**Background**
A university laboratory wants a vision-based tour guide robot. It patrols one floor of offices, looks for visitors with a camera, leads them round and talks about what they pass. A small workshop builds such machines to order. It needs one this year.

**Goals**
- Drive at 1 m/s and run for 2 hours on a charge.
- Turn on the spot without limit, at 150 degrees per second or more, and back away from people without the picture swinging.
- Stop from full speed within 0.6 m without tipping.
- Aim the camera by hand, so that the picture's centre can fall on the floor 1 m ahead. The setting must hold.
- Speak clearly to a few people 2 m away, and show short text.

**Constraints**
- At most 800 mm high and 25 kg. It must turn within a circle of 420 mm.
- Level, dry, carpeted floors, without sills or steps.
- It carries the laboratory's five VME boards, each 233.35 x 160 x 1.6 mm, at 20.32 mm pitch, with their backplane. Any board must come out at the front with the robot otherwise complete.
- The drive's supply charges in place from the laboratory's 36 V charger, which has a 5.5 x 2.1 mm barrel plug.
- A stop button to ISO 13850, within reach of a palm, ends all driven motion and leaves the computer running. Releasing it must start nothing.
- A 12 mm finger reaching in from the side must not reach any point where moving parts could pinch it.
- Visitors lean on things: 100 N pressed down on any edge of the body must damage nothing.

---

**What the corridor asks for**

I size everything at the 25 kg limit. Carpet drag at 4% of the weight is 0.04 x 25 x 9.81 = 10 N, and speeding up at 1 m/s² takes another 25 N. So the tyres must push with 35 N at 1 m/s.

Two driven wheels with a castor would be the simplest base. But a castor swings round when the robot reverses and kicks the heading, just when the camera is watching a visitor. Unequal tyre slip also bends the path. I choose a synchro drive instead: three wheels that are all driven and all steered, parallel to each other, with the body turning along with them. One motor sets distance and the other sets heading.

A motor in each foot would need leads through three joints that turn endlessly. Belts from two fixed motors avoid that.

**Feet that roll while they steer**

The three steering axes stand 210 mm apart. A power shaft runs down each one to a 20-tooth bevel pinion, which drives a 40-tooth gear on an 80 mm wheel. The wheel stands 20 mm to the side of its axis. That offset over the 40 mm wheel radius equals 20/40, the tooth ratio, so the wheel rolls round its axis instead of scrubbing the carpet.

The drive motor is a 50 W unit with a 4.8:1 head. Its 18-tooth pulley drives 30-tooth pulleys, so the whole ratio is 4.8 x 30/18 x 2 = 16. At 75% efficiency the wheels together get 0.12 x 16 x 0.75 = 1.4 N m, or 35 N at 40 mm radius. That is just what I need, and the current limit allows 40 N at peak.

Steering uses a 25 W motor with a 66:1 head and spur gears of 30 and 50 teeth, 110:1 in all. It gives 0.06 x 110 x 0.68 = 4.5 N m at 180 degrees per second. A 15 kg body with a 120 mm radius of gyration needs 15 x 0.12² x 6.3 = 1.4 N m to reach that speed in half a second. At the 6 N m peak the gear tooth carries 6 / 0.03125 = 192 N. I use gears here so that the steering belt has only the feet to turn.

With the 20 mm offset, a turn and an off-centre load, one wheel can carry about 150 N. That puts 3 N m on its foot, and 25 N sideways at the floor adds 2.5 N m at bearing height. The two 6804 bearings are 19 mm apart between centres, so each sees 5.5 / 0.019 = 290 N, far below its static rating of about 2.3 kN.

The strut under each steering tube is clamped in a slit collar. I can therefore set each wheel's heading on the finished robot, just before the skirt goes on, without disturbing the bevel mesh.

**Keeping a tall robot upright**

The narrow wheel triangle is the price of this base. Its sides lie 60.6 mm from the centre, and the wheel offset takes 20 mm of that at the worst heading. I estimate the centre of mass at about 200 mm up, so it tips sideways at 40.6/200 x 9.81 = 2.0 m/s².

This decides where the mass goes. Three 12 V 4 Ah batteries lie between the feet, on trays 14 mm over the floor. The 5.2 kg computer battery lies on its side in a low bay on the disc. The VME boards lie flat. Upright, a 233 mm board in place of the 123 mm posts would add 110 mm, giving 813 mm and a higher centre of mass.

It also needs limits in the control software: stops ramped at 1 m/s², and speed times steering rate held to 1 m/s². That allows 57 degrees per second at full speed.

**One endless joint, two supplies**

The body turns without limit against the chassis, so its wires pass a slip ring on the centre axis. The ring has six ways of 2 A. The computer and modules draw about 55 W, nearly 5 A at 12 V, so their battery rides on the body. The ring carries only the serial line, the stop loop and the reset.

The split also serves the stop button. It drops a self-holding relay that cuts the motor rail and puts a brake resistor across the drive motor, while the computer runs on. Only a separate reset switch restores the rail. The button stands on a yellow plate beside the display, 22 mm over it, against 18 mm for the bezel's screws. The plate sticks out on the side to which the wheels are offset, where the base is widest under a palm's push. The button's terminals must be sleeved, as a bridge between them would defeat it; the sleeves aren't in the model yet.

**Boards and people set the upper body**

The backplane's outer screw rows are 255.85 mm apart, so the cage posts stand on those lines. The cage becomes 267.85 mm wide. The mullion and copper panel come off the front, the leads are unplugged, and each board then slides out.

The loudspeaker stands on a pedestal above the deck, facing forward, with the display on top. The camera sits at the deck's front edge, 455 mm up. It tilts from 0 to 30 degrees down between stops and is clamped by a knob.

When someone leans on the body, 100 N at the deck's farthest corner, 189 mm out, makes 18.9 N m. The centre column's bearings are 28.8 mm apart, so each would take 660 N of its static 2.3 kN. Six acetal tabs, 1 mm under the disc's rim, catch it before it bends far.

A skirt hangs round the wheels. The tyres sweep out to 168 mm from the centre, so the lower plate is 342 mm across, against 305 mm for the plate above, and closes the skirt on top. The skirt ends 8 mm over the floor. It keeps fingers from the bevel gears and catches the robot when a lean starts to tip it. Holes of 6 mm under its upper edge let out the motors' warmth and any gas from the batteries.

**Making one**

For one robot I want no moulds or dies. The chassis plates and the disc are laser-cut 6061, and bent parts are 5052 with an inside radius of one thickness. The skirt is a 1.5 mm strip of 5052, rolled and welded into a hoop that fits the lower plate. Bars are sawn and drilled in jigs. Feet and column are turned, with bearing seats that share a bore cut together. Tyres are turned from polyurethane rod and bonded. Motors, gears, pulleys, bearings, batteries and modules are bought.

**Building and reaching into it**

The column, feet and motors go onto the lower plate first, then the steering belt, the gears and the drive belt. The upper plate follows with its controller, and then the batteries. The disc drops onto the keyed centre shaft and carries the bay, frame, cage and deck. Leads from below rise through a duct clear of the belts, and screwed clips hold them. The skirt comes last, from below. Its six screws let it off again for work on the feet, the base batteries and their fuse.

The idler bolts are reached from the rim, so belts are tensioned in place. Changing one means taking off the body and the upper plate, and for the steering belt also the gears and pulleys above it. With two set screws slack and the ring's lead unplugged, the body lifts off.

**Check against the brief**

- Speed: met, 240 rpm on 80 mm wheels is 1.0 m/s.
- Running time: 17 Ah x 12 V / 55 W gives 3.7 hours nominal, and about 3 is likely. The drive has 144 Wh for about 16 W of cruising. Both exceed 2 hours on paper; to be tested.
- Turning: met, endless at 180 degrees per second on the spot, against 150. Straight reversing is to be tested.
- Stopping: 1²/(2 x 1) = 0.5 m on the ramp. The button's stop I estimate at 0.45 m. Both are to be tested, with the software limits. In a straight stop, backing is the worst case for tipping, at 2.3 m/s², against 1 on the ramp and 1.8 after the button. Pressed while it backs in a full-rate turn, the button about uses up that margin, so a softer brake or a lower backing speed must be worked out before release.
- Camera: aim met. A floor point 1 m ahead of the base's rim is 1.1 m from the tilt axis and 0.455 m below it, which needs about 22 degrees, within the 0 to 30. That the setting holds is to be tested.
- Speech at 2 m: to be tested. Text display: met, in a 90 x 60 mm window.
- Height: met, 703 mm of 800 over the stop button. Turning circle: met, about 380 mm of 420 over the cage's rear corner.
- Mass: the parts add up to about 23.7 kg with the skirt, which leaves 1.3 kg for the leads. To be weighed.
- Boards and 36 V charging: met, with five slots at 20.32 mm, 243.9 mm between the posts for the 233.35 mm boards, and a 5.5 x 2.1 mm socket on the chassis.
- Stop button: colour and place met. ISO 13850 asks for a yellow background, which the plate gives. On the switch box the button would be only 476 mm over the floor, and an adult would have to stoop to reach it. Beside the display its top is at 703 mm, about where a standing adult's hand hangs. The circuit's function is to be tested. The standard also asks at least PL c of it, which one loop and one relay don't show yet; that needs a calculation, and a second channel if it falls short.
- Fingers: met with the robot on its wheels. Between the plates a guard closes one side, and the stacked belts leave gaps of at most 3.5 mm on the others. Above them the turning disc passes 1 to 6 mm over the tabs, bracket and sensor, too close for a finger to enter. Under the chassis the bevel gears run open behind the wheels, so the skirt closes the wheels' whole sweep. Its edge is 8 mm over the level to which the tyres press the carpet's pile, too low for a 12 mm finger; a 12 mm probe is to be tried on the laboratory's carpet. While someone tips the robot, the far edge rises to about 22 mm, and a finger fits under it. That stays open: a tilt switch in the stop loop, not in the model yet, must end the drive. The skirt costs some clearance and mass.
- Leaning: met on paper at frame and deck. Column, tabs and frame carry the 100 N, but on its wheels alone the robot would tip at its worst heading under about 232 x 39/(178 - 46) = 69 N on one rear corner of the frame, 178 mm out, and a fall would damage it. Toward that corner, 128 mm to the side, the wheel offset takes 20 x 128/178 = 14.4 mm of the 60.6 mm, which leaves the 46. The centre of mass lies about 10 mm behind the axis, 7 mm of it toward that corner, which leaves the 39. The skirt's edge, 172 mm out, meets the floor at a tilt of 8/(172 - 46) = 0.063. The centre of mass is then still 39 - 0.063 x 200 = 26 mm inside the tyres' line, so the robot settles back when let go. The deck's corner above has moved out to 202 mm, and the edge takes (100 x (202 - 46) - 232 x 26)/(172 - 46) = 76 N, which one of the skirt's M2.5 screws can carry alone. The stop plate's free end and the 1.5 mm shelf aren't in these sums; their bending and screws have to be calculated for 100 N, and the sheet thickened if it yields. 100 N is to be tried on every corner at all headings.

I accept some other limits. There is no holding brake, so it creeps on a ramp when switched off. The small wheels and the skirt, 8 mm over the floor, rule out door sills. Wheel headings must be set again after a change of the steering belt.

design.py (build123d, millimetres) builds the pieces and their assembly, and ends with product, the parts list, where each made piece names the folder of its shop programs. Part 1 of 5:

FILE: design.py
"""A vision-guided tour robot on a three-wheel synchro-drive base."""

import math
from functools import cache

from build123d import *


# ---- Fasteners and fits
PITCH = {2.5: 0.45, 3: 0.5, 4: 0.7, 5: 0.8}
CLEAR = {2.5: 2.7, 3: 3.4, 4: 4.5, 5: 5.5}
SINK = 2.24  # head of an ISO 10642 screw, in diameters
LEAD = 0.5  # lead-in chamfer
EDGE = 0.3  # broken edge, also on both faces of the chassis plates, the disc, the bay panels, the cage floor and the deck
TIGHT, PRESS, SLIP = 0.008, 0.03, 0.04  # on the shaft: bearing seat (k5 to m5), press fit, slip fit
SEAT, PEG_PRESS = 0.012, 0.09  # interference of a bearing's outer ring (K7), and of a nylon peg
CLINCH_D = 4.2  # shank of an M3 self-clinching nut
FLAT = 0.5  # depth of the flat under a set screw
RELIEF = 0.3  # on the diameter, between two bearing seats
BIG, IDLE, HUB, SMALL = (20, 32, 7), (17, 26, 5), (8, 16, 5), (6, 13, 5)  # bearings 6804, 6803, 688 and 686

# ---- Chassis
BASE_D = 305
LOWER_D = 342  # covers the tyres, which sweep out to 168 from the centre; the wheel skirt lies round it
HOOP_Z, HOOP_SCREWS, VENT_Z, VENT_D, VENTS = 8, (6, 30), 102, 6, 24  # the wheel skirt: lower edge, screws and their first angle, vents
CHASSIS_TURN = 7  # heading of the chassis against the body
LOWER_Z, LOWER_T = 110, 5
SPACER_D, SPACER_L, SPACER_R, SPACERS = 8, 26, 146, 12
LOWER_TOP = LOWER_Z + LOWER_T
UPPER_Z, UPPER_T = LOWER_TOP + SPACER_L, 4
UPPER_TOP = UPPER_Z + UPPER_T
DISC_Z, DISC_T = 171, 4
DISC_TOP = DISC_Z + DISC_T
TAB_W, TAB_T, TAB_H, TAB_R, TAB_PITCH, TABS = 22, 10, 25, 146, 12, 6
CABLE_WAY, CABLE_WAY_D, DUCT_D, DUCT_BORE = (54, -15), 26, 30, 22
GROMMET_HOLE, GROMMET = 20, (24, 16, 2)  # outside, bore and lip; it passes a JST XH plug of 4 ways
HUB_HOLE_D, COLUMN_HOLE_D, POST_HOLE_D = 20, 44, 26
HEADING_AT, HEADING_D = (0, -135), 4.2  # a pin through disc and upper plate holds the body while the wheels are aligned
GUARD_X, GUARD_L, GUARD_FOOT, GUARD_PLAY, GUARD_PITCH = -88, 192, 16, 0.5, 120  # behind the rim, on the one side where the belts run apart

# ---- Feet: offset over wheel radius equals pinion teeth over gear teeth, so the wheels roll as they steer
FOOT_SPAN, FOOT_ANGLES = 210, (0, 120, 240)
FOOT_R = FOOT_SPAN / math.sqrt(3)
WHEEL_D, WHEEL_W, RIM_D, TYRE_EDGE = 80, 15, 66, 5
MODULE, PINION_TEETH, GEAR_TEETH, FACE_WIDTH, BACKLASH = 1, 20, 40, 6, 0.1
AXLE_Z = WHEEL_D / 2
OFFSET = AXLE_Z * PINION_TEETH / GEAR_TEETH
WHEEL_OUT = OFFSET + WHEEL_W / 2
GEAR_FRONT, GEAR_BACK, GEAR_SEAT, GEAR_PILOT_D, GEAR_BORE, GEAR_SCREW_R = 10.2, 13, 15.5, 30, 14, 11.5  # from the steering axis
WHEEL_BOSS_D, WHEEL_SPACER_L, WHEEL_LIP_T = 33, 8, 2  # sets the wheel's ball rows 13 mm apart
PINION_FRONT, PINION_BACK, PINION_HUB_D, PINION_PIN = 15, 26, 16, 23  # under the axle; the hub ends level with the battery trays
PIN_D = 2  # spring pin ISO 8752
STRUT_D, STRUT_Z, STRUT_TOP, STRUT_FLAT, STRUT_BORE = 18, 27, 64, 8, 7
SPIGOT_D, SPIGOT_L = 12, 21  # on which the strut turns in its steering tube
TRIM_D, TRIM_H, NECK_R = 24, 8, 2  # the collar that clamps it, in the open under the lower plate
TRIM_SLIT, TRIM_SLIT_L, TRIM_SCREW_R, TRIM_SEAT_D = 2, 18, 8.6, 6
TRIM_WAYS = (-30, 60, -90)  # with the heading pin in, each collar's screw looks out between two batteries
NOTCH_X, NOTCH_Z, NOTCH_H = 5.8, 51, 11  # clears the gear's teeth
AXLE_D, AXLE_COLLAR_D, AXLE_COLLAR_T, AXLE_FLAT, AXLE_STEP_D, AXLE_THREAD = 12, 16, 1.5, 6.5, 10.4, 8
SHOULDER_D, SHOULDER_T, SMALL_SHOULDER_D = 23.5, 4, 8  # bear on inner rings only
HOUSING_Z, HOUSING_D, HOUSING_FLANGE_D, HOUSING_FLANGE_T, HOUSING_SCREW_R = 87, 38, 54, 6, 23.5
LIP_T, LIP_D = 2, 28.5
BEARING_TOP = LOWER_TOP - LIP_T

# ---- Belts and pulleys, HTD 5M, in the stock lengths 1000 and 950
BELT_PITCH, BELT_W, BELT_BACK, PITCH_LINE = 5, 9, 1.7, 0.57
GROOVE_W, GROOVE_DEPTH, TIP_R = 3.2, 2.2, 0.4
FOOT_TEETH, MOTOR_TEETH, TEETH_W, RIM_FLANGE, FLANGE_T = 30, 18, 10, 2, 0.8
PULLEY_W = TEETH_W + 2 * FLANGE_T
STEER_Z, DRIVE_Z = 116, 128.5  # undersides of the pulleys' flanges
STEER_TOP = STEER_Z + PULLEY_W
CLAMP_D, CLAMP_SCREW_R, CLAMP_SEAT, SLIT, TUBE_TOP = 36, 14, 5, 0.8, 135  # the steering pulleys' clamp hubs, tightened once
CLAMP_Z = (STEER_TOP + SLIT + TUBE_TOP) / 2
RECESS_D, RECESS_Z = 38.5, TUBE_TOP + 1  # each shaft pulley covers such a hub
PULLEY_HUB_D, PULLEY_HUB_L, SET_Z = 18, 7, 122
SHAFT_Z, SHAFT_TOP = AXLE_Z - PINION_BACK, DRIVE_Z + PULLEY_W + PULLEY_HUB_L
SHAFT_SCREW_Z, FLAT_L = SHAFT_TOP - PULLEY_HUB_L / 2, 4.4
ROLLER_D, ROLLER_LIP_D = 32, 23
IDLER_POST_D, IDLER_POST_L, IDLER_THROW, IDLER_FLATS, IDLER_FLATS_L = 19.5, 40, 3.5, 14, 7
IDLER_BOLTS, IDLER_ANGLES = ((55, 27), (9, -57)), (-92, 98)  # steering belt, drive belt; each eccentric has 12 mm of belt in its throw

# ---- Motors and steering gears
MOTOR_R, STEER_ANGLE, DRIVE_ANGLE = 50, 120, 240
MOTOR_D, MOTOR_L, ENCODER_D, ENCODER_L, MOTOR_PILOT_D, MOTOR_SCREW_R, MOTOR_SHAFT_D, MOTOR_SHAFT_L = 40, 94, 32, 12, 22, 16, 8, 27
STEER_HEAD_L, DRIVE_HEAD_L = 36, 24
STEER_HEAD_RATIO, DRIVE_HEAD_RATIO = 66, 4.8
KEY_W, KEY_TOP, KEYWAY_TOP, KEY_Z = 2, 4.8, 5, 7  # DIN 6885 key 2 x 2; heights from the axis
# The gears carry the body's 6 N m, with 192 N on a tooth; the steering belt only turns the feet, with about 25 N.
STEER_PINION_TEETH, CENTRE_GEAR_TEETH, SPUR_Z, SPUR_W, SPUR_BOSS_D = 30, 50, 129, 10, 36
SPUR_MODULE = 2 * MOTOR_R / (STEER_PINION_TEETH + CENTRE_GEAR_TEETH)

# ---- Centre column
COLUMN_Z, COLUMN_D, COLUMN_PILOT_D, COLUMN_SCREW_R, COLUMN_SEAT_Z = 62, 52, 36, 22.5, 76
CENTRE_Z, CENTRE_TOP, CENTRE_SEAT_D, CENTRE_COLLAR_D, CENTRE_BORE = 66, 170, 22, 26, 12  # the bore passes the slip ring's plug, 9.3 x 3.2
CENTRE_KEY, CENTRE_KEY_Z, CENTRE_KEY_FLOOR, CENTRE_KEYWAY_TOP = (6, 4, 50), 117, 8.5, 12.7  # DIN 6885 low key; heights from the axis
BODY_HUB_Z, BODY_HUB_D, HUB_SCREW_Z, HUB_FLAT, HUB_FLAT_L = SPUR_Z + SPUR_W, 40, 156, 10, 6
CENTRE_FLANGE_D, CENTRE_FLANGE_T, CENTRE_PILOT_D, CENTRE_PILOT_L, DISC_SCREW_R = 58, 6, 30, 2, 23.5
COLUMN_SINK = 2  # the floor of this counterbore in the lower plate shuts the bearings in, so the robot can be lifted by its body
COLUMN_TOP = LOWER_Z + COLUMN_SINK - 0.2
COLLAR_D, COLLAR_SCREW_Z, COLLAR_FLAT = 27, 70, (68, 75)
RING_D, RING_L, RING_FLANGE_D, RING_FLANGE_T, RING_SCREW_R, ROTOR_D, ROTOR_L = 22, 26, 44.5, 2.4, 17.5, 7.9, 11

# ---- Base batteries
BATTERY_ANGLES = (60, 180, 300)
CELL_IN, CELL_DEEP, CELL_W, CELL_H = 52, 70, 101, 90  # 12 V 4 Ah, lying on its side
TRAY_Z, TRAY_T, TRAY_R, TRAY_HALF, TRAY_EAR_X, TRAY_LIP_H, TRAY_LIP = 14, 2.5, 139, 64, 108, 14, (64, 104)  # flush underneath; nothing but the tyres and the wheel skirt hangs lower
TRAY_TONGUE = (39, 12)
CELL_Z = TRAY_Z + TRAY_T
HANGER_D, HANGER_Y, CELL_PLAY = 10, 35, 0.5  # on each side, as a battery's case may be 1 mm over size
HANGER_OFF = HANGER_D / 2 + CELL_PLAY
HANGERS = [(CELL_IN + CELL_DEEP + HANGER_OFF, HANGER_Y), (CELL_IN + CELL_DEEP + HANGER_OFF, -HANGER_Y), (CELL_IN - HANGER_OFF, 0)]
CUSHION, CUSHION_X = (40, 80, 5), 95  # EPDM sponge, squeezed by 30%
TERMINAL = (6, 0.8, 4.8)  # 4.8 mm blade
CELL_TERMINALS = [(108, 18), (108, 72)]
BOOT = (9, 10, 6)  # insulated receptacle on each blade
BASE_FUSE, BASE_FUSE_AT, BASE_FUSE_EAR = (30, 14, 12), (104, -75), (0, -12)  # beside the first battery's plus, reached from the rim with the wheel skirt off

# ---- Base electronics
CONTROLLER, CONTROLLER_AT, BOARD_T, BOARD_INSET, STANDOFF_L = (160, 68), (0, 80), 1.6, 4.5, 5
CONTROLLER_POST_X = 8  # a fifth post stands near the middle of the edge toward the rim
PLATE_WINDOW, PLATE_WINDOW_AT = (100, 44), (10, 78)  # lightens the upper plate under the board
CONTROLLER_PLUGS = {  # middle, and the way that it faces: all toward the rim
    "steering encoder": (-56, 24, 90), "drive encoder": (-40, 24, 90), "slip ring": (-22, 29, 90), "drive motor": (67, -14, 0),
    "steering motor": (73, 1, 0), "battery": (72, 17, 0), "index": (-70, 15, 180), "switch": (-70, 1, 180), "charger": (-67, -13, 180)}
CONTROLLER_PEGS = {"steering motor": 2.16, "charger": 6.4}  # the snap pegs of the Micro-Fit and the Mini-Fit socket, ahead of their middles
SERVICE_R, SERVICE_ANGLE, SERVICE_W, SERVICE_H, SERVICE_FOOT, SERVICE_PITCH = 128, 180, 44, 23, 30, 20
INDEX_AT, INDEX_SIZE, INDEX_PITCH = (-46, 0), (26, 10, 20), 19

# ---- Screwed nylon clips for the leads of the base
CLIP_T, CLIP_W, CLIP_EAR = 1, 8, 4.5  # the strap, and the way from its screw to its eye
LOOM_EYE, FLAT_EYE, LINK_EYE, BUNDLE_EYE = (22, 3.6), (9.4, 3.1), (2.6, 2.6), (9.6, 9.6)  # for seven leads side by side, for three, for one, and for five in a bunch
LOOM_CLIP = (93.5, 36, 90)  # on the upper plate: the middle of the eye, and the way that the leads run
FLAT_CLIPS = [(87.3, 94, 90), (56, 122.3, 180), (20, 127, 180), (-96, 40, 270)]
LINK_CLIPS = [(84, -54.5, 180), (38.5, 0, 90), (74, -69, 180)]  # under the lower plate, round each battery
BUNDLE_Z = 70  # on the column's side

# ---- Low bay and red frame
BAY_POST, BAY_POST_AT, BAY_POST_PITCH, BAY_H = (25, 12), (114.5, 78), 13, 80
BAY_X = BAY_POST_AT[0] + BAY_POST[0] / 2
FRAME_Z, FRAME_BAR, FRAME_X, FRONT_Y, REAR_Y = DISC_TOP + BAY_H, (14, 18), 128, -85, 124
FRAME_TOP = FRAME_Z + FRAME_BAR[1]
SIDE_X = FRAME_X - FRAME_BAR[0] / 2
PANEL_T, RAIL_Z, RAIL, RAIL_NOSE, PANEL_SCREW_Z = 1, 208, (4, 14), 44, 234
BLOCK, BLOCK_X, BLOCK_PLAY = (181, 167, 76), 8, 1  # 12 V 17 Ah, lying on its side
STOP_W, STOP_X = 12, 87  # the two black bars in front of it
BLOCK_AT = (BLOCK_X, STOP_W / 2 - BAY_POST_AT[1] + BLOCK[1] / 2)
STRIP, STRIP_X, STRIP_Y, STRIP_PITCH = (25, 165, 3), 62, 37.5, 130  # runners on which it slides out under the rear bar
BLOCK_Z = DISC_TOP + STRIP[2]
STRAP_W, STRAP_FOOT, STRAP_T, STRAP_FLARE = 30, 15, 2, (11, 36, 30)  # the flare's length, height and angle
GATE_W, GATE_H, GATE_FOOT, GATE_T, GATE_SCREWS = 70, 45, 24, 2.5, (44, 16)
GATE_PAD, GATE_SQUEEZE = (60, 25, 4), 1  # soft EPDM sponge, ASTM D1056 2A1: 35 N at this squeeze
GATE_Y = BLOCK_AT[1] + BLOCK[1] / 2 + GATE_PAD[2] - GATE_SQUEEZE
RING_SOCKET, RING_SOCKET_AT = (13, 16, 7), (-92, 100)  # the slip ring's lead is unplugged here to lift the body off
CONVERTER, CONVERTER_AT, CONVERTER_PITCH = (22, 110, 62), (-113, -8), 80
PADS, PAD_T = ((-128, -43), (-42, 11), (12, 94)), 3

# ---- Card cage, for double-height VME boards to IEEE 1101.1
CAGE_X, CAGE_FRONT, FLOOR_T = -9, -54, 3
CAGE_Z = FRAME_TOP + FLOOR_T
POST, REAR_POST, POST_L, TOP_RAIL_H, SILL_H = 12, 25, 123, 10, 8
HALF_PITCH, ROW_PITCH, BACKPLANE_W = 133.35, 122.5, 262  # the two halves of a 6U backplane, and the two rows of M2.5 holes in each
INNER_ROW, OUTER_ROW = (HALF_PITCH - ROW_PITCH) / 2, (HALF_PITCH + ROW_PITCH) / 2
CAGE_W = 2 * OUTER_ROW + POST
CAGE_LEFT, CAGE_RIGHT = CAGE_X - CAGE_W / 2, CAGE_X + CAGE_W / 2
POST_XS = (CAGE_LEFT + POST / 2, CAGE_RIGHT - POST / 2)
FRONT_POST_Y, REAR_POST_Y = CAGE_FRONT + POST / 2, REAR_Y - REAR_POST / 2
TOP_RAIL_Z = CAGE_Z + POST_L
FLOOR_WINDOW, FLOOR_SCREW_YS = (210, 130), (-20, 50)
CARD, CARD_FRONT, CARD_Z, SLOT_PITCH, SLOTS = (233.35, 160), -48, 288, 20.32, 5
SLOT_ZS = [CARD_Z + k * SLOT_PITCH for k in range(SLOTS)]
GUIDE, GUIDE_PEG_D, GUIDE_PEG_L, GUIDE_REAR_Y = (7.5, 8), 3.2, 5, 106
DIN_SOCKET, DIN_Z, DIN_DEEP = (85, 8.5), 6, 11  # DIN 41612, 96 ways; its middle lies 6 over the card's underside
BACKPLANE_T, BACKPLANE_RAIL, BACKPLANE_RAIL_PITCH = 3.2, (20, 8), 12  # its outer rows are screwed to the posts, its inner rows to the rail
BACKPLANE_ZS = [z + DIN_Z for z in SLOT_ZS]
PANEL_ZS = (BACKPLANE_ZS[0], BACKPLANE_ZS[-1])  # screws for the end cards' front panels, which are left off
KEEPER, KEEPER_PITCH = (12, 5, 110), 62  # behind the mullion, 1 mm ahead of the cards
MULLION, MULLION_X, COPPER_LEFT, COPPER_SCREW_XS = (15, 4), -19.5, -147, (-120, -40)
SILL_SCREW_XS = (-100, 80)
DSUB_W, DSUB_XS, PLUG_XS, PLUG_WAYS = 30.8, (29, 63), (1, 91), 6  # shell size E to IEC 60807-3, with room for hoods of 33 mm
GRABBER_SLOT, JACK_X, JACK_ZS, CLIP_Z = 1, -116, (4, 13), 337  # the frame grabber's two coaxial jacks stand through the copper panel
SHELF_X, SHELF_W, SHELF_Z, SHELF_DEEP, SHELF_PITCH = 56, 84, 388, 38, 60
PATCH, CHIP_X, CHIP_ROWS, CHIP_ROW = (83, 34, 9), 16, 15.24, (34, 0.3, 3)

# ---- Deck
DECK_Z, DECK_T, DECK_NOTCH_X = TOP_RAIL_Z + TOP_RAIL_H, 3, 66
DECK_TOP = DECK_Z + DECK_T
DECK_RAIL_YS, DECK_FRONT_XS = (-11, 100), (36, 58)
SHEET_T = 1.5
UNITS = {  # bought modules: middle, size, and the two tapped holes underneath
    "video buffer": ((-130, -49), (26, 62, 38), ((7, 12), (7, 25))),
    "synthesiser": ((-111, 24), (50, 56, 56), ((0, 16), (0, -16))),
    "amplifier": ((-111, 76), (46, 34, 56), ((12, 0), (-12, 0))),
    "camera supply": ((-38, 20), (44, 64, 58), ((0, 20), (0, -20))),
    "transmitter": ((58, 58), (88, 68, 43), ((30, 0), (-30, 0))),
    "modem": ((78, 109), (58, 24, 72), ((18, 0), (-18, 0))),
}
LID_T = 3
PORT, HEADER, PORT_OUT, PORT_DEEP = (7, 12), (23, 7), 2, 5  # keyed sockets of the bought units
SWITCH_BOX, SWITCH_BOX_AT, PILLARS = (70, 66, 41), (-80.5, -52), ((-20, 22), (24, 22))
TOGGLES = [(-24, 31), (-10, 31), (-24, 16), (2, 17), (14, 17), (26, 17)]
KEY_AT, VOLUME_AT = (-11, 14), (13, 8)
KEY_D, STOP_D, VOLUME_D = 12, 16, 7
STOP_H, VOLUME_H = 22, 16  # even when pressed, the button stands above its neighbours, for a palm (ISO 13850)
FRONT_END, FRONT_END_AT = (94, 56), (64, -9)
FRONT_END_PLUGS = {
    "supply": (-32, 22), "modules": (-21, 22), "speech": (-8, 22), "stop": (8, 22), "base": (26, 22), "cage": (41, 0), "display": (-41, 2), "download": (-26, -8), "panel": (-24, -22)}
CAMERA_AT, CAMERA_TILT, TILT_RANGE, TILT_STOP_R = (-16, -52, 455), 20, (-20, 10), 9
CAMERA_BOARD, CAMERA_BLOCK, CAMERA_STAND, CAMERA_PITCH = (46, 66), (46, 15, 25), 6, 16
EAR_W, EAR_Y, EAR_TOE, EAR_SCREW_XS, EAR_SCREW_Y = 28, 4, 3, (8, 16), 12

# ---- Head
PEDESTAL_X, PEDESTAL, PEDESTAL_T, PEDESTAL_FLANGE = -38, (84, 78, 114), 2, 18
PEDESTAL_SCREW_X, PEDESTAL_FOOT_YS, PEDESTAL_HEAD_YS = 11, (-31, 31), (-22, 2)
TIE_Z, TIE, TIE_Y = 497, 8, 6
HOOD_AT, HOOD, HOOD_PITCH = (22, 514), (26, 36, 16), 25
SPEAKER, SPEAKER_Z, SPEAKER_BAND = (80, 52, 148), DECK_TOP + PEDESTAL[2] + PEDESTAL_T, 28
SPEAKER_TOP = SPEAKER_Z + SPEAKER[2]
BRACKET_W, BRACKET_T, BRACKET_LIP, BRACKET_LEG = 86, 2, 11, 54
BRACKET_SCREWS, BRACKET_SCREW_Z = (50, 24), 38
TOP, TOP_Y, BEZEL, WINDOW, DISPLAY, BEZEL_SCREWS = (124, 88, 6), 28, (116, 82, 3), (90, 60), (96, 68, 5), (106, 72)
STOP_PLATE, STOP_PLATE_X, STOP_AT = (155, 52, 3), -34.5, (-87, 26)  # clamped between head bracket and top plate
TOP_Z = SPEAKER_TOP + BRACKET_T + STOP_PLATE[2]
DISPLAY_LEAD_SLOT, HOOD_LEAD_SLOT = (18, 8), (12, 7)  # these pass JST XH plugs of 4 and of 3 ways
DISPLAY_LEAD_Y, DISPLAY_PAD, DISPLAY_LIFT = 31, (40, 20, 3), 2  # the foam pad holds the glass against the bezel
DISPLAY_TABS = 76
BEZEL_Z = TOP[2] + DISPLAY_LIFT + DISPLAY[2]

UP, DOWN, RIGHT, LEFT, BACK, FORE = (0, 0, 1), (0, 0, -1), (1, 0, 0), (-1, 0, 0), (0, 1, 0), (0, -1, 0)
STANDING, HANGING = (Align.CENTER, Align.CENTER, Align.MIN), (Align.CENTER, Align.CENTER, Align.MAX)
CUT = Mode.SUBTRACT


# ---- Patterns and features
def polar(r, angle):
    return r * math.cos(math.radians(angle)), r * math.sin(math.radians(angle))


def turned_by(point, angle):
    return tuple(Vector(*point).rotate(Axis.Z, angle))[:2]


def ring_of(r, count, start=0, about=(0, 0)):
    return [(about[0] + x, about[1] + y) for x, y in (polar(r, start + k * 360 / count) for k in range(count))]


def corners(w, d, about=(0, 0)):
    return [(about[0] + i * w / 2, about[1] + j * d / 2) for i in (-1, 1) for j in (-1, 1)]


def shifted(points, by):
    return [(x + by[0], y + by[1]) for x, y in points]


def at(x, y, z, way=UP):
    """A place whose z axis points out of the work."""
    return Location(Plane((x, y, z), z_dir=way))


def on(points, z, way=UP):
    return [at(x, y, z, way) for x, y in points]


def outward(r, z, count, start=0):
    """Places round a rim that face away from its centre."""
    return [at(x, y, z, (x / r, y / r, 0)) for x, y in ring_of(r, count, start)]


def slab(x, y, z, mode=Mode.ADD):
    with Locations((sum(x) / 2, sum(y) / 2, sum(z) / 2)):
        Box(x[1] - x[0], y[1] - y[0], z[1] - z[0], mode=mode)


def boss(places, d, height):
    with Locations(*places):
        Cylinder(d / 2, height, align=STANDING)


def drilled(places, d, depth):
    with Locations(*places):
        Cylinder(d / 2, depth, align=HANGING, mode=CUT)


def tapped(places, d, depth):
    """A blind thread, with the tap drill three pitches deeper."""
    drilled(places, d, depth)
    drilled(places, d - PITCH[d], depth + 3 * PITCH[d])


def sunk(places, d, depth):
    """A countersunk clearance hole."""
    drilled(places, CLEAR[d], depth)
    with Locations(*places):
        Cone(CLEAR[d] / 2, SINK * d / 2, (SINK * d - CLEAR[d]) / 2, align=HANGING, mode=CUT)


def contour(profile):
    """(radius, z) of a turned profile given as (diameter, z) or (diameter, z, chamfer)."""
    points, out = [Vector(p[0] / 2, p[1]) for p in profile], []
    for k, p in enumerate(profile):
        here, neighbours = points[k], (points[k - 1], points[(k + 1) % len(points)])
        out += [here + (n - here).normalized() * p[2] for n in neighbours] if len(p) > 2 else [here]
    return [(round(p.X, 4), round(p.Y, 4)) for p in out]


def half_section(profile):
    with BuildSketch(Plane.XZ) as section:
        with BuildLine():
            Polyline(contour(profile), close=True)
        make_face()
    return section.sketch


def bent_section(plane, points, t):
    """A strip along a centre line, bent at an inside radius of one thickness."""
    with BuildSketch(plane) as section:
        with BuildLine():
            FilletPolyline(points, radius=1.5 * t)
        trace(line_width=t)
    return section.sketch


def outline(w, d, r, about=(0, 0), z=0):
    with BuildSketch(Plane.XY.offset(z)) as shape:
        with Locations(about):
            RectangleRounded(w, d, r)
    return shape.sketch


def sleeve(outside, bore, length, edge=EDGE):
    return [(bore, 0), (outside, 0, edge), (outside, length, edge), (bore, length)]


def relieved(d, start, end):
    """The part of a profile that lies between two bearing seats."""
    return [(d, start + LEAD), (d - RELIEF, start + 2 * LEAD), (d - RELIEF, end - 2 * LEAD), (d, end - LEAD)]


def keyway(w, top, span):
    slab((0, top), (-w / 2, w / 2), span, CUT)


def ports(places, size=PORT):
    """Shrouded sockets, each with a rib that keys its plug."""
    a, b = size
    with Locations(*places):
        Box(a, b, PORT_OUT, align=STANDING)
        with Locations((0, 0, PORT_OUT)):
            Box(a - 2, b - 2, PORT_DEEP, align=HANGING, mode=CUT)
        with Locations((a / 2 - 1, b / 2 - 1, PORT_OUT)):
            Box(2, 2, PORT_DEEP, align=HANGING)


def pulley_d(teeth):
    return round(teeth * BELT_PITCH / math.pi - 2 * PITCH_LINE, 2)


@cache
def grooves(teeth):
    """All that lies between and round a pulley's teeth."""
    r = pulley_d(teeth) / 2
    with BuildSketch() as wheel:
        Circle(r)
        with PolarLocations(r - GROOVE_DEPTH + GROOVE_W, teeth):
            SlotOverall(2 * GROOVE_W, GROOVE_W, mode=CUT)
        fillet([v for v in wheel.vertices() if math.hypot(v.X, v.Y) > r - 0.01], TIP_R)
    with BuildSketch(Plane.XY.offset(FLANGE_T)) as pattern:
        Circle(r + 2 * RIM_FLANGE)
        add(wheel.sketch, mode=CUT)
    return pattern.sketch


def clip_eye(eye):
    """The middle of a clip's eye, from its screw."""
    return Pos(CLIP_EAR + eye[0] / 2, 0, CLIP_T + eye[1] / 2)


def clip_place(station, eye, z, flip=0):
    """A clip whose eye lies at this station; its ear lies to the right of the leads, or, hanging, to their left."""
    x, y, heading = station
    return Pos(x, y, z) * Rot(0, 0, heading + 90) * Rot(0, flip, 0) * Pos(-clip_eye(eye).position.X, 0)


def spur_teeth(teeth, phase, z):
    """A spur gear's section, with the middle of a tooth at the angle phase."""
    r, press = SPUR_MODULE * teeth / 2, math.radians(20)

    def flank(up, side):
        angle = math.acos(min(1, r * math.cos(press) / (r + up)))
        half = (math.pi * SPUR_MODULE - BACKLASH) / 4 / r + math.tan(press) - press - math.tan(angle) + angle
        return polar(r + up, side * math.degrees(half))

    left, right = ([flank(up * SPUR_MODULE, side) for up in (-1.5, -0.8, 0, 1)] for side in (1, -1))
    with BuildSketch() as tooth:
        with BuildLine():
            Polyline(left[1], left[0], right[0], right[1])
            ThreePointArc(*right[1:])
            Line(right[3], left[3])
            ThreePointArc(*left[1:])
        make_face()
    with BuildSketch(Plane.XY.offset(z)) as section:
        Circle(r - 1.25 * SPUR_MODULE)
        with PolarLocations(0, teeth, phase):
            add(tooth.sketch)
    return section.sketch


FEET = [polar(FOOT_R, a) for a in FOOT_ANGLES]
STEER_MOTOR, DRIVE_MOTOR = polar(MOTOR_R, STEER_ANGLE), polar(MOTOR_R, DRIVE_ANGLE)
RIM_HOLES = ring_of(SPACER_R, SPACERS, 180 / SPACERS)
IDLER_PLACES = [Pos(*bolt) * Rot(0, 0, angle) * Pos(IDLER_THROW, 0) for bolt, angle in zip(IDLER_BOLTS, IDLER_ANGLES)]
STEER_IDLER, DRIVE_IDLER = (tuple(place.position)[:2] for place in IDLER_PLACES)
HOUSING_HOLES = [p for foot in FEET for p in ring_of(HOUSING_SCREW_R, 4, 45, foot)]
MOTOR_HOLES = [p for motor in (STEER_MOTOR, DRIVE_MOTOR) for p in ring_of(MOTOR_SCREW_R, 4, 15, motor)]
COLUMN_HOLES = ring_of(COLUMN_SCREW_R, 6, 30 - CHASSIS_TURN)
HANGER_HOLES = [turned_by(p, a) for a in BATTERY_ANGLES for p in HANGERS]
BASE_FUSE_HOLE = turned_by(*shifted([BASE_FUSE_EAR], BASE_FUSE_AT), BATTERY_ANGLES[0])
TAB_ANGLES = [(k + 0.5) * 360 / TABS for k in range(TABS)]
TAB_HOLES = [turned_by((TAB_R, s * TAB_PITCH / 2), a) for a in TAB_ANGLES for s in (-1, 1)]
CONTROLLER_HOLES = corners(CONTROLLER[0] - 2 * BOARD_INSET, CONTROLLER[1] - 2 * BOARD_INSET) + [(CONTROLLER_POST_X, CONTROLLER[1] / 2 - BOARD_INSET)]
CONTROLLER_PEG_HOLES = [shifted([polar(ahead, CONTROLLER_PLUGS[name][2])], CONTROLLER_PLUGS[name])[0] for name, ahead in CONTROLLER_PEGS.items()]
FRONT_END_HOLES = corners(FRONT_END[0] - 2 * BOARD_INSET, FRONT_END[1] - 2 * BOARD_INSET)
SERVICE_FEET = [(6 - SERVICE_FOOT, s * SERVICE_PITCH / 2) for s in (-1, 1)]
SERVICE_HOLES = [turned_by(p, SERVICE_ANGLE) for p in shifted(SERVICE_FEET, (SERVICE_R, 0))]
INDEX_FEET = [(s * INDEX_PITCH / 2, 0) for s in (-1, 1)]
GUARD_FEET = [(6 - GUARD_FOOT, s * GUARD_PITCH / 2) for s in (-1, 1)]
LOOM_PLACE = clip_place(LOOM_CLIP, LOOM_EYE, UPPER_TOP)
FLAT_PLACES = [clip_place(station, FLAT_EYE, UPPER_TOP) for station in FLAT_CLIPS]
LINK_PLACES = [Rot(0, 0, a) * clip_place(station, LINK_EYE, LOWER_Z, 180) for a in BATTERY_ANGLES for station in LINK_CLIPS]
BUNDLE_PLACE = Location(Plane((COLUMN_D / 2, 0, BUNDLE_Z), x_dir=FORE, z_dir=RIGHT))
UPPER_CLIP_HOLES, LOWER_CLIP_HOLES = ([tuple(place.position)[:2] for place in places] for places in ([LOOM_PLACE, *FLAT_PLACES], LINK_PLACES))
DISC_HOLES = ring_of(DISC_SCREW_R, 6)
BAY_POSTS = corners(2 * BAY_POST_AT[0], 2 * BAY_POST_AT[1])
BAY_POST_ENDS = [(s * BAY_POST_PITCH / 2, 0) for s in (-1, 1)]
BAY_HOLES = [p for post in BAY_POSTS for p in shifted(BAY_POST_ENDS, post)]
STRAP_FEET = [(s * (BLOCK[0] / 2 + STRAP_FOOT - 4.5), 0) for s in (-1, 1)]
STOP_HOLES = [(BLOCK_X + s * STOP_X, -BAY_POST_AT[1]) for s in (-1, 1)]
STRIP_MIDDLES = [(BLOCK_X + s * STRIP_X, STRIP_Y) for s in (-1, 1)]
STRIP_ENDS = [(0, s * STRIP_PITCH / 2) for s in (-1, 1)]
STRIP_HOLES = [p for middle in STRIP_MIDDLES for p in shifted(STRIP_ENDS, middle)]
GATE_FEET = [(s * GATE_SCREWS[0] / 2, GATE_SCREWS[1]) for s in (-1, 1)]
GATE_HOLES = shifted(GATE_FEET, (BLOCK_X, GATE_Y))
CONVERTER_FEET = [(0, s * CONVERTER_PITCH / 2) for s in (-1, 1)]
CAGE_POST_HOLES = [(x, y) for x in POST_XS for y in (FRONT_POST_Y, REAR_POST_Y)]
SKIRT_HOLES = [(POST_XS[1], y) for y in (-30, 80)]
BACKPLANE_RAIL_AT = (CAGE_X, REAR_Y - BACKPLANE_RAIL[1] / 2)
BACKPLANE_RAIL_ENDS = [(s * BACKPLANE_RAIL_PITCH / 2, 0) for s in (-1, 1)]
BACKPLANE_RAIL_HOLES = shifted(BACKPLANE_RAIL_ENDS, BACKPLANE_RAIL_AT)
BACKPLANE_XS = (*POST_XS, CAGE_X - INNER_ROW, CAGE_X + INNER_ROW)
CAGE_HOLES = CAGE_POST_HOLES + [(x, FRONT_POST_Y) for x in SILL_SCREW_XS] + SKIRT_HOLES + BACKPLANE_RAIL_HOLES
FLOOR_HOLES = [(s * SIDE_X, y) for s in (-1, 1) for y in FLOOR_SCREW_YS]
FACE_XS = (*COPPER_SCREW_XS, MULLION_X)
FACE_ZS = (CAGE_Z + SILL_H / 2, TOP_RAIL_Z + TOP_RAIL_H / 2)
SHELF_XS = (SHELF_X - SHELF_PITCH / 2, SHELF_X + SHELF_PITCH / 2)
UNIT_HOLES = [p for middle, _, holes in UNITS.values() for p in shifted(holes, middle)]
PEDESTAL_Y = PEDESTAL[1] / 2
PEDESTAL_FEET = [(PEDESTAL_X + s * (PEDESTAL[0] / 2 - PEDESTAL_SCREW_X), PEDESTAL_Y + y) for s in (-1, 1) for y in PEDESTAL_FOOT_YS]
SPEAKER_FEET = [(s * (PEDESTAL[0] / 2 - PEDESTAL_SCREW_X), PEDESTAL_Y + y) for s in (-1, 1) for y in PEDESTAL_HEAD_YS]
SPEAKER_HEAD = corners(*BRACKET_SCREWS, (0, SPEAKER[1] / 2))
EAR_FEET = [(s * x, EAR_SCREW_Y) for s in (-1, 1) for x in EAR_SCREW_XS]
DECK_RAIL_HOLES = [(x, FRONT_POST_Y) for x in DECK_FRONT_XS] + [(x, y) for x in POST_XS for y in DECK_RAIL_YS] + BACKPLANE_RAIL_HOLES


# ---- Chassis
def make_lower_plate():
    with BuildPart() as part:
        Cylinder(LOWER_D / 2, LOWER_T, align=STANDING)
        drilled(on(FEET, LOWER_T), HOUSING_D, LOWER_T)
        drilled(on([(0, 0)], LOWER_T), LIP_D, LOWER_T)
        drilled(on([(0, 0)], 0, DOWN), COLUMN_PILOT_D, COLUMN_SINK)
        drilled(on([STEER_MOTOR, DRIVE_MOTOR], LOWER_T), MOTOR_PILOT_D, LOWER_T)
        drilled(on([CABLE_WAY], LOWER_T), CABLE_WAY_D, LOWER_T)
        drilled(on(RIM_HOLES, LOWER_T), 4, LOWER_T)
        drilled(on(IDLER_BOLTS, LOWER_T), 5, LOWER_T)
        drilled(on([BASE_FUSE_HOLE] + shifted(GUARD_FEET, (GUARD_X, 0)) + LOWER_CLIP_HOLES, LOWER_T), 3, LOWER_T)
        sunk(on(HOUSING_HOLES + MOTOR_HOLES + COLUMN_HOLES, LOWER_T), 3, LOWER_T)
        sunk(on(HANGER_HOLES, LOWER_T), 4, LOWER_T)
        tapped(outward(LOWER_D / 2, LOWER_T / 2, *HOOP_SCREWS), 2.5, 7)
    return part.part


def make_wheel_skirt():
    """Keeps fingers from the wheels and their gears, and catches the robot when a lean starts to tip it; z is the height over the floor."""
    t, d = SHEET_T, LOWER_D + 2 * SHEET_T
    with BuildPart() as part:
        revolve(half_section([(LOWER_D, HOOP_Z), (d, HOOP_Z), (d, LOWER_TOP), (LOWER_D, LOWER_TOP)]), Axis.Z)
        drilled(outward(d / 2, LOWER_Z + LOWER_T / 2, *HOOP_SCREWS), CLEAR[2.5], 2 * t)
        drilled(outward(d / 2, VENT_Z, VENTS), VENT_D, 2 * t)
    return part.part


def make_upper_plate():
    with BuildPart() as part:
        Cylinder(BASE_D / 2, UPPER_T, align=STANDING)
        drilled(on([(0, 0)], UPPER_T), COLUMN_HOLE_D, UPPER_T)
        drilled(on(IDLER_BOLTS, UPPER_T), POST_HOLE_D, UPPER_T)
        drilled(on([turned_by(HEADING_AT, -CHASSIS_TURN)], UPPER_T), HEADING_D, UPPER_T)
        drilled(on(FEET, UPPER_T), HUB_HOLE_D, UPPER_T)
        extrude(outline(*PLATE_WINDOW, 10, PLATE_WINDOW_AT), UPPER_T, mode=CUT)
        drilled(on([CABLE_WAY], UPPER_T), CABLE_WAY_D, UPPER_T)
        drilled(on(RIM_HOLES, UPPER_T), CLEAR[4], UPPER_T)
        drilled(on(TAB_HOLES, UPPER_T), CLEAR[3], UPPER_T)
        drilled(on(shifted(CONTROLLER_HOLES, CONTROLLER_AT) + SERVICE_HOLES + shifted(INDEX_FEET, INDEX_AT) + UPPER_CLIP_HOLES, UPPER_T), 3, UPPER_T)
    return part.part


RIM_SPACER = sleeve(SPACER_D, CLEAR[4], SPACER_L)
BOARD_SPACER = sleeve(6, CLEAR[3], STANDOFF_L)
BEZEL_SPACER = sleeve(6, CLEAR[3], DISPLAY_LIFT + DISPLAY[2])
MESH_SHIM = sleeve(SMALL_SHOULDER_D, SMALL[0] + 0.1, STRUT_Z - AXLE_Z + PINION_FRONT, 0.2)
FOOT_SLEEVE = sleeve(BIG[1] - 0.1, LIP_D, BEARING_TOP - HOUSING_Z - 2 * BIG[2])
COLUMN_SLEEVE = sleeve(BIG[1] - 0.1, LIP_D, COLUMN_TOP - COLUMN_SEAT_Z - 2 * BIG[2])
FOOT_SPACER = sleeve(SHOULDER_D, BIG[0] + 0.1, FOOT_SLEEVE[-1][1])
COLUMN_SPACER = sleeve(SHOULDER_D, BIG[0] + 0.1, COLUMN_SLEEVE[-1][1])
WHEEL_SPACER = sleeve(10, HUB[0] + 0.1, WHEEL_SPACER_L, 0.2)
SHAFT_SPACER = sleeve(SMALL_SHOULDER_D, SMALL[0] + 0.1, RECESS_Z - STEER_TOP, 0.2)
ROTOR_BUSH = sleeve(CENTRE_BORE + 0.4, ROTOR_D - 0.2, COLUMN_Z + ROTOR_L - CENTRE_Z - 1, LEAD)


def make_sleeve(profile):
    with BuildPart() as part:
        revolve(half_section(profile), Axis.Z)
    return part.part


def make_mesh_shim():
    """Sets the pinion's depth of mesh; faced to suit if the gears have too much play."""
    return make_sleeve(MESH_SHIM)


def make_foot_sleeve():
    return make_sleeve(FOOT_SLEEVE)


def make_column_sleeve():
    return make_sleeve(COLUMN_SLEEVE)


def make_foot_spacer():
    """Faced together with its sleeve. It backs the far inner ring as the shaft is pressed in, so that no force passes through the balls."""
    return make_sleeve(FOOT_SPACER)


def make_column_spacer():
    return make_sleeve(COLUMN_SPACER)


DUCT_SPIGOT_D = CABLE_WAY_D - 0.4
CABLE_DUCT = [
    (DUCT_BORE, -UPPER_T, 1), (DUCT_SPIGOT_D, -UPPER_T, LEAD), (DUCT_SPIGOT_D, 0), (DUCT_D, 0, EDGE), (DUCT_D, SPACER_L - 0.3, EDGE), (DUCT_SPIGOT_D, SPACER_L - 0.3),
    (DUCT_SPIGOT_D, SPACER_L + UPPER_T, LEAD), (DUCT_BORE, SPACER_L + UPPER_T, 1)]


def make_cable_duct():
    """Keeps the cables off the belts and off the plates' edges."""
    return make_sleeve(CABLE_DUCT)


def make_rim_tab():
    """Catches the disc's rim when someone leans on the body."""
    with BuildPart() as part:
        Box(TAB_T, TAB_W, TAB_H, align=STANDING)
        tapped(on([(0, s * TAB_PITCH / 2) for s in (-1, 1)], 0, DOWN), 3, 10)
    return part.part


def make_belt_guard():
    """Keeps fingers from the belts' nips and the steering gears; on the other two sides the stacked belts leave no gap over 3.5 mm."""
    t = SHEET_T
    with BuildPart() as part:
        extrude(bent_section(Plane.XZ, [(-GUARD_FOOT, t / 2), (-t / 2, t / 2), (-t / 2, SPACER_L - GUARD_PLAY)], t), GUARD_L / 2, both=True)
        fillet(part.edges().filter_by(Axis.Z).group_by(Axis.X)[0], 2)
        drilled(on(GUARD_FEET, t), CLEAR[3], t)
    return part.part


def make_service_bracket():
    """Carries the main switch and the charging socket."""
    t = SHEET_T
    with BuildPart() as part:
        extrude(bent_section(Plane.XZ, [(-SERVICE_FOOT, t / 2), (-t / 2, t / 2), (-t / 2, SERVICE_H)], t), SERVICE_W / 2, both=True)
        drilled(on(SERVICE_FEET, t), CLEAR[3], t)
        drilled([at(0, -SERVICE_PITCH / 2, SERVICE_H - 9, RIGHT)], 6.2, t)
        drilled([at(0, SERVICE_PITCH / 2, SERVICE_H - 9, RIGHT)], 8.2, t)
    return part.part


def make_board(size, holes, pegs=()):
    with BuildPart() as part:
        extrude(outline(*size, 3), BOARD_T)
        drilled(on(holes, BOARD_T), 3.2, BOARD_T)
        if pegs:
            drilled(on(pegs, BOARD_T), 3, BOARD_T)
    return part.part


def make_base_controller():
    return make_board(CONTROLLER, CONTROLLER_HOLES, CONTROLLER_PEG_HOLES)


def make_front_end_board():
    return make_board(FRONT_END, FRONT_END_HOLES)


def make_battery_tray():
    t, half = TRAY_T, CELL_W / 2 + CELL_PLAY
    flat, tip = half - t, math.sqrt(TRAY_R**2 - TRAY_HALF**2)
    side = [(tip, TRAY_HALF), (TRAY_EAR_X + 6, TRAY_HALF), (TRAY_EAR_X, flat), (CELL_IN, flat), (CELL_IN, TRAY_TONGUE[1] + 8), TRAY_TONGUE]
    with BuildPart() as part:
        with BuildSketch():
            with BuildLine():
                Polyline(side + [(x, -y) for x, y in reversed(side)])
                ThreePointArc((tip, -TRAY_HALF), (TRAY_R, 0), (tip, TRAY_HALF))
            make_face()
        extrude(amount=t, dir=UP)
        lips = [(-half - t / 2, TRAY_LIP_H), (-half - t / 2, t / 2), (half + t / 2, t / 2), (half + t / 2, TRAY_LIP_H)]
        extrude(bent_section(Plane.YZ.offset(sum(TRAY_LIP) / 2), lips, t), (TRAY_LIP[1] - TRAY_LIP[0]) / 2, both=True)
        sunk(on(HANGERS, 0, DOWN), 3, t)
    return part.part


HANGER_L = LOWER_Z - CELL_Z
HANGER = sleeve(HANGER_D, 0, HANGER_L, LEAD)


def make_battery_hanger():
    with BuildPart() as part:
        revolve(half_section(HANGER), Axis.Z)
        tapped([at(0, 0, HANGER_L)], 4, 10)
        tapped([at(0, 0, 0, DOWN)], 3, 10)
    return part.part


def make_pad(w, d, t, r=2):
    with BuildPart() as part:
        extrude(outline(w, d, r), t)
    return part.part


def make_battery_cushion():
    return make_pad(*CUSHION)


# ---- Feet
HOUSING_L = LOWER_TOP - HOUSING_Z
HOUSING_FACE = LOWER_Z - HOUSING_Z
FOOT_HOUSING = [
    (BIG[1] - SEAT, 0, LEAD), (HOUSING_D, 0, LEAD), (HOUSING_D, HOUSING_FACE - HOUSING_FLANGE_T), (HOUSING_FLANGE_D, HOUSING_FACE - HOUSING_FLANGE_T, EDGE),
    (HOUSING_FLANGE_D, HOUSING_FACE, EDGE), (HOUSING_D - SLIP, HOUSING_FACE), (HOUSING_D - SLIP, HOUSING_L, LEAD), (LIP_D, HOUSING_L),
    (LIP_D, HOUSING_L - LIP_T), (BIG[1] - SEAT, HOUSING_L - LIP_T)]


def make_foot_housing():
    with BuildPart() as part:
        revolve(half_section(FOOT_HOUSING), Axis.Z)
        drilled(on(ring_of(HOUSING_SCREW_R, 4, 45), HOUSING_FACE), 3, HOUSING_FLANGE_T)
    return part.part


# The z of tube, strut and power shaft is the height over the floor.
SMALL_SEAT_D = SMALL[1] - TIGHT
SHAFT_BEARING_Z = STEER_TOP - SMALL[2]  # under the clamp hub, which would pinch it
NECK = (STRUT_TOP + TRIM_H, HOUSING_Z - SHOULDER_T)
SOCKET_TOP = STRUT_TOP + SPIGOT_L + 1
STEERING_TUBE = [
    (SPIGOT_D, STRUT_TOP, LEAD), (TRIM_D, STRUT_TOP, LEAD), (TRIM_D, NECK[0] + NECK_R), (SHOULDER_D, NECK[0] + NECK_R), (SHOULDER_D, HOUSING_Z),
    (BIG[0] + TIGHT, HOUSING_Z), *relieved(BIG[0] + TIGHT, HOUSING_Z + BIG[2], BEARING_TOP - BIG[2]), (BIG[0] + TIGHT, BEARING_TOP), (BIG[0] - SLIP, BEARING_TOP + LEAD),
    (BIG[0] - SLIP, TUBE_TOP, LEAD), (SMALL[1] + 0.4, TUBE_TOP, EDGE), (SMALL[1] + 0.4, STEER_TOP + LEAD), (SMALL_SEAT_D, STEER_TOP),
    (SMALL_SEAT_D, SHAFT_BEARING_Z), (11, SHAFT_BEARING_Z), (11, SHAFT_BEARING_Z - 1), (STRUT_BORE, SHAFT_BEARING_Z - 1), (STRUT_BORE, SOCKET_TOP), (SPIGOT_D, SOCKET_TOP)]
TRIM_SCREW = at(TRIM_SCREW_R, -CLAMP_SEAT, STRUT_TOP + TRIM_H / 2, FORE)


def make_steering_tube():
    """Its slit collar clamps the strut at any heading. It grips less than the pulley's hub, so a knock turns the wheel here, where a key sets it again."""
    r = TRIM_D / 2
    with BuildPart() as part:
        revolve(half_section(STEERING_TUBE), Axis.Z)
        with BuildSketch(Plane.XZ):
            with Locations((STRUT_D / 2, sum(NECK) / 2)):
                RectangleRounded(r, NECK[1] - NECK[0], NECK_R, align=(Align.MIN, Align.CENTER))
        revolve(axis=Axis.Z, mode=CUT)
        with BuildSketch(Plane.YZ):
            with Locations((0, STRUT_TOP)):
                SlotOverall(2 * TRIM_SLIT_L, TRIM_SLIT, rotation=90)
        extrude(amount=r, mode=CUT)
        drilled([TRIM_SCREW * Pos(0, 0, r)], TRIM_SEAT_D, r)
        drilled([TRIM_SCREW], CLEAR[3], CLAMP_SEAT)
        drilled([TRIM_SCREW * Pos(0, 0, -CLAMP_SEAT)], 3, r)
    return part.part


STRUT = [
    (SMALL_SEAT_D, STRUT_Z, EDGE), (STRUT_D, STRUT_Z, LEAD), (STRUT_D, STRUT_TOP, EDGE), (SPIGOT_D - SLIP, STRUT_TOP, EDGE), (SPIGOT_D - SLIP, STRUT_TOP + SPIGOT_L, LEAD),
    (STRUT_BORE, STRUT_TOP + SPIGOT_L), (STRUT_BORE, STRUT_Z + SMALL[2] + 0.5), (11, STRUT_Z + SMALL[2] + 0.5), (11, STRUT_Z + SMALL[2]), (SMALL_SEAT_D, STRUT_Z + SMALL[2])]
LEDGE_Z = AXLE_Z - AXLE_FLAT - 0.1


def make_strut():
    """Carries the axle and the pinion's bearing, so the gears keep their mesh as its heading is set. The weight rests on its shoulder."""
    r = STRUT_D / 2
    with BuildPart() as part:
        revolve(half_section(STRUT), Axis.Z)
        slab((-r - 1, -STRUT_FLAT), (-r, r), (LEDGE_Z, NOTCH_Z), CUT)
        slab((-r - 1, -NOTCH_X), (-r, r), (NOTCH_Z, NOTCH_Z + NOTCH_H), CUT)
        drilled([at(-STRUT_D, 0, AXLE_Z, LEFT)], AXLE_D, 2 * STRUT_D)
    return part.part


# The axle's, the hub's and the gear's z runs outward from the steering axis.
AXLE_END = GEAR_SEAT + 2 * HUB[2] + WHEEL_SPACER_L
AXLE_TIP = AXLE_END - 0.4  # short, so that the screw always clamps the inner rings

AXLE = [
    (0, -STRUT_D / 2), (AXLE_D + PRESS, -STRUT_D / 2, LEAD), (AXLE_D + PRESS, STRUT_FLAT), (AXLE_COLLAR_D, STRUT_FLAT), (AXLE_COLLAR_D, STRUT_FLAT + AXLE_COLLAR_T, EDGE),
    (AXLE_STEP_D, STRUT_FLAT + AXLE_COLLAR_T), (AXLE_STEP_D, GEAR_SEAT), (HUB[0] + TIGHT, GEAR_SEAT), (HUB[0] + TIGHT, AXLE_TIP, EDGE), (0, AXLE_TIP)]


def make_axle():
    """The collar's flat clocks the cross hole: the press tool holds it in line with the ledge of the strut, where it comes to lie."""
    r = AXLE_COLLAR_D / 2
    with BuildPart() as part:
        revolve(half_section(AXLE), Axis.Z)
        slab((-r, -AXLE_FLAT), (-r, r), (STRUT_FLAT, GEAR_SEAT), CUT)
        tapped([at(0, 0, AXLE_TIP)], 5, AXLE_THREAD + 2)
        drilled([at(AXLE_D, 0, 0, RIGHT)], STRUT_BORE, 2 * AXLE_D)
    return part.part


POWER_SHAFT = [(0, SHAFT_Z), (SMALL[0], SHAFT_Z, LEAD), (SMALL[0], SHAFT_TOP, LEAD), (0, SHAFT_TOP)]
SHAFT_FLAT = (SHAFT_SCREW_Z - FLAT_L / 2, SHAFT_SCREW_Z + FLAT_L / 2)  # closed at both ends, so that the shaft hangs on the screw's tip


def make_power_shaft():
    r = SMALL[0] / 2
    with BuildPart() as part:
        revolve(half_section(POWER_SHAFT), Axis.Z)
        slab((r - FLAT, r), (-r, r), SHAFT_FLAT, CUT)
        drilled([at(r, 0, AXLE_Z - PINION_PIN, RIGHT)], PIN_D, 2 * r)
    return part.part


WHEEL_FACE = AXLE_END + WHEEL_LIP_T
WHEEL_HUB = [
    (GEAR_PILOT_D, GEAR_BACK, EDGE), (RIM_D, GEAR_BACK, LEAD), (RIM_D, WHEEL_OUT, LEAD), (WHEEL_BOSS_D, WHEEL_OUT), (WHEEL_BOSS_D, WHEEL_FACE, LEAD),
    (GEAR_BORE, WHEEL_FACE, EDGE), (GEAR_BORE, AXLE_END), (HUB[1] - TIGHT, AXLE_END), (HUB[1] - TIGHT, GEAR_SEAT, EDGE), (GEAR_PILOT_D, GEAR_SEAT)]
GEAR_HOLES = ring_of(GEAR_SCREW_R, 3)


def make_wheel_hub():
    with BuildPart() as part:
        revolve(half_section(WHEEL_HUB), Axis.Z)
        sunk(on(GEAR_HOLES, WHEEL_FACE), 3, WHEEL_FACE - GEAR_SEAT)
    return part.part


def make_tyre():
    with BuildPart() as part:
        with BuildSketch(Plane.XZ) as section:
            with Locations(((WHEEL_D + RIM_D) / 4, 0)):
                Rectangle((WHEEL_D - RIM_D) / 2, WHEEL_W)
            fillet(section.vertices().group_by(Axis.X)[-1], TYRE_EDGE)
        revolve(axis=Axis.Z)
    return part.part


def bevel_teeth(teeth, mate, phase):
    """Straight bevel teeth whose apex is the origin, with the involute of the back cone; and the root at toe and heel as (diameter, z)."""
    cone, reach = math.atan2(teeth, mate), MODULE * math.hypot(teeth, mate) / 2
    r, toe, press = MODULE * teeth / 2 / math.cos(cone), 1 - FACE_WIDTH / reach, math.radians(20)

    def place(across, up):
        return Vector(reach * math.sin(cone) + up * math.cos(cone), across, reach * math.cos(cone) - up * math.sin(cone))

    def flank(up, side):
        angle = math.acos(min(1, r * math.cos(press) / (r + up)))
        half = (math.pi * MODULE - BACKLASH) / 4 / r + math.tan(press) - press - math.tan(angle) + angle
        return place(side * (r + up) * math.sin(half), (r + up) * math.cos(half) - r)

    def section(k):
        (a, b, c), (d, e, f) = ([flank(up * MODULE, side) * k for up in (-1.5, 0, 1)] for side in (-1, 1))
        return Wire([Edge.make_three_point_arc(a, b, c), Edge.make_line(c, f), Edge.make_three_point_arc(f, e, d), Edge.make_line(d, a)])

    tooth, root = Solid.make_loft([section(toe + 0.002), section(0.998)], ruled=True), place(0, -1.25 * MODULE)
    return [tooth.rotate(Axis.Z, (k + phase) * 360 / teeth) for k in range(teeth)], (2 * root.X * toe, root.Z * toe), (2 * root.X, root.Z)


def make_bevel_gear():
    teeth, toe, heel = bevel_teeth(GEAR_TEETH, PINION_TEETH, 0.5)
    blank = [(GEAR_BORE, GEAR_FRONT), (toe[0] - 2, GEAR_FRONT), toe, heel, (heel[0] - 2, GEAR_BACK - 0.1), (GEAR_PILOT_D - SLIP, GEAR_BACK - 0.1),
             (GEAR_PILOT_D - SLIP, GEAR_SEAT, EDGE), (GEAR_BORE, GEAR_SEAT)]
    with BuildPart() as part:
        revolve(half_section(blank), Axis.Z)
        add(teeth)
        drilled(on(GEAR_HOLES, GEAR_SEAT), 3, GEAR_SEAT - GEAR_FRONT)
    return part.part


def make_bevel_pinion():
    teeth, toe, heel = bevel_teeth(PINION_TEETH, GEAR_TEETH, 0)
    blank = [(SMALL[0], PINION_FRONT, EDGE), (toe[0], PINION_FRONT), heel, (PINION_HUB_D, heel[1] + 0.5), (PINION_HUB_D, PINION_BACK, LEAD), (SMALL[0], PINION_BACK)]
    with BuildPart() as part:
        revolve(half_section(blank), Axis.Z)
        add(teeth)
        drilled([at(PINION_HUB_D / 2, 0, PINION_PIN, RIGHT)], PIN_D, PINION_HUB_D)
    return part.part


# ---- Pulleys, steering gears, idlers and belts: a pulley's z = 0 is the underside of its flange
def make_pulley(teeth, bore, under=None, over=None):
    """A pulley with two flanges. under, over: diameter and length of a boss on that side."""
    d, low, top = pulley_d(teeth) + 2 * RIM_FLANGE, -under[1] if under else 0, PULLEY_W + (over[1] if over else 0)
    below = [(under[0], low, 0.2), (under[0], 0)] if under else []
    above = [(over[0], PULLEY_W), (over[0], top, LEAD)] if over else []
    with BuildPart() as part:
        revolve(half_section([(bore, low, EDGE), *below, (d, 0, 0.2), (d, PULLEY_W, 0.2), *above, (bore, top, EDGE)]), Axis.Z)
        extrude(grooves(teeth), TEETH_W, mode=CUT)
    return part.part


CLAMP_SCREW = at(CLAMP_SCREW_R, -CLAMP_SEAT, CLAMP_Z - STEER_Z, FORE)
CLAMP_THREAD, CLAMP_THREAD_L = CLAMP_SCREW * Pos(0, 0, -CLAMP_SEAT - SLIT / 2), 12


def make_steering_pulley():
    """Half of its hub is slit free of the teeth and clamps the tube at any heading."""
    r, top = CLAMP_D / 2, TUBE_TOP - STEER_Z
    with BuildPart() as part:
        add(make_pulley(FOOT_TEETH, BIG[0], (SHOULDER_D, STEER_Z - BEARING_TOP), (CLAMP_D, TUBE_TOP - STEER_TOP)))
        slab((-1, r), (-r, r), (PULLEY_W, PULLEY_W + SLIT), CUT)
        slab((0, r), (-SLIT / 2, SLIT / 2), (PULLEY_W, top), CUT)
        slab((CLAMP_SCREW_R - 3, r), (-r, -CLAMP_SEAT), (PULLEY_W, top), CUT)
        drilled([CLAMP_SCREW], CLEAR[3], CLAMP_SEAT)
        drilled([CLAMP_THREAD], 3, CLAMP_THREAD_L)
    return part.part


def make_centre_pulley():
    with BuildPart() as part:
        add(make_pulley(FOOT_TEETH, CENTRE_SEAT_D))
        keyway(CENTRE_KEY[0], CENTRE_KEYWAY_TOP, (0, PULLEY_W))
    return part.part


SHAFT_SCREW = at(PULLEY_HUB_D / 2, 0, SHAFT_SCREW_Z - DRIVE_Z, RIGHT)
MOTOR_SCREW = at(PULLEY_HUB_D / 2, 0, SET_Z - DRIVE_Z, RIGHT)


def make_shaft_pulley():
    with BuildPart() as part:
        add(make_pulley(FOOT_TEETH, SMALL[0], over=(PULLEY_HUB_D, PULLEY_HUB_L)))
        drilled([at(0, 0, 0, DOWN)], RECESS_D, RECESS_Z - DRIVE_Z)
        drilled([SHAFT_SCREW], 4, PULLEY_HUB_D / 2)
    return part.part


def make_drive_motor_pulley():
    with BuildPart() as part:
        add(make_pulley(MOTOR_TEETH, MOTOR_SHAFT_D, (PULLEY_HUB_D, DRIVE_Z - STEER_Z)))
        keyway(KEY_W, KEYWAY_TOP, (STEER_Z - DRIVE_Z, PULLEY_W))
        drilled([MOTOR_SCREW], 4, PULLEY_HUB_D / 2)
    return part.part


STEER_KEY_ANGLE, DRIVE_KEY_ANGLE = 120, 240  # the motors' keys and set screws face the rim
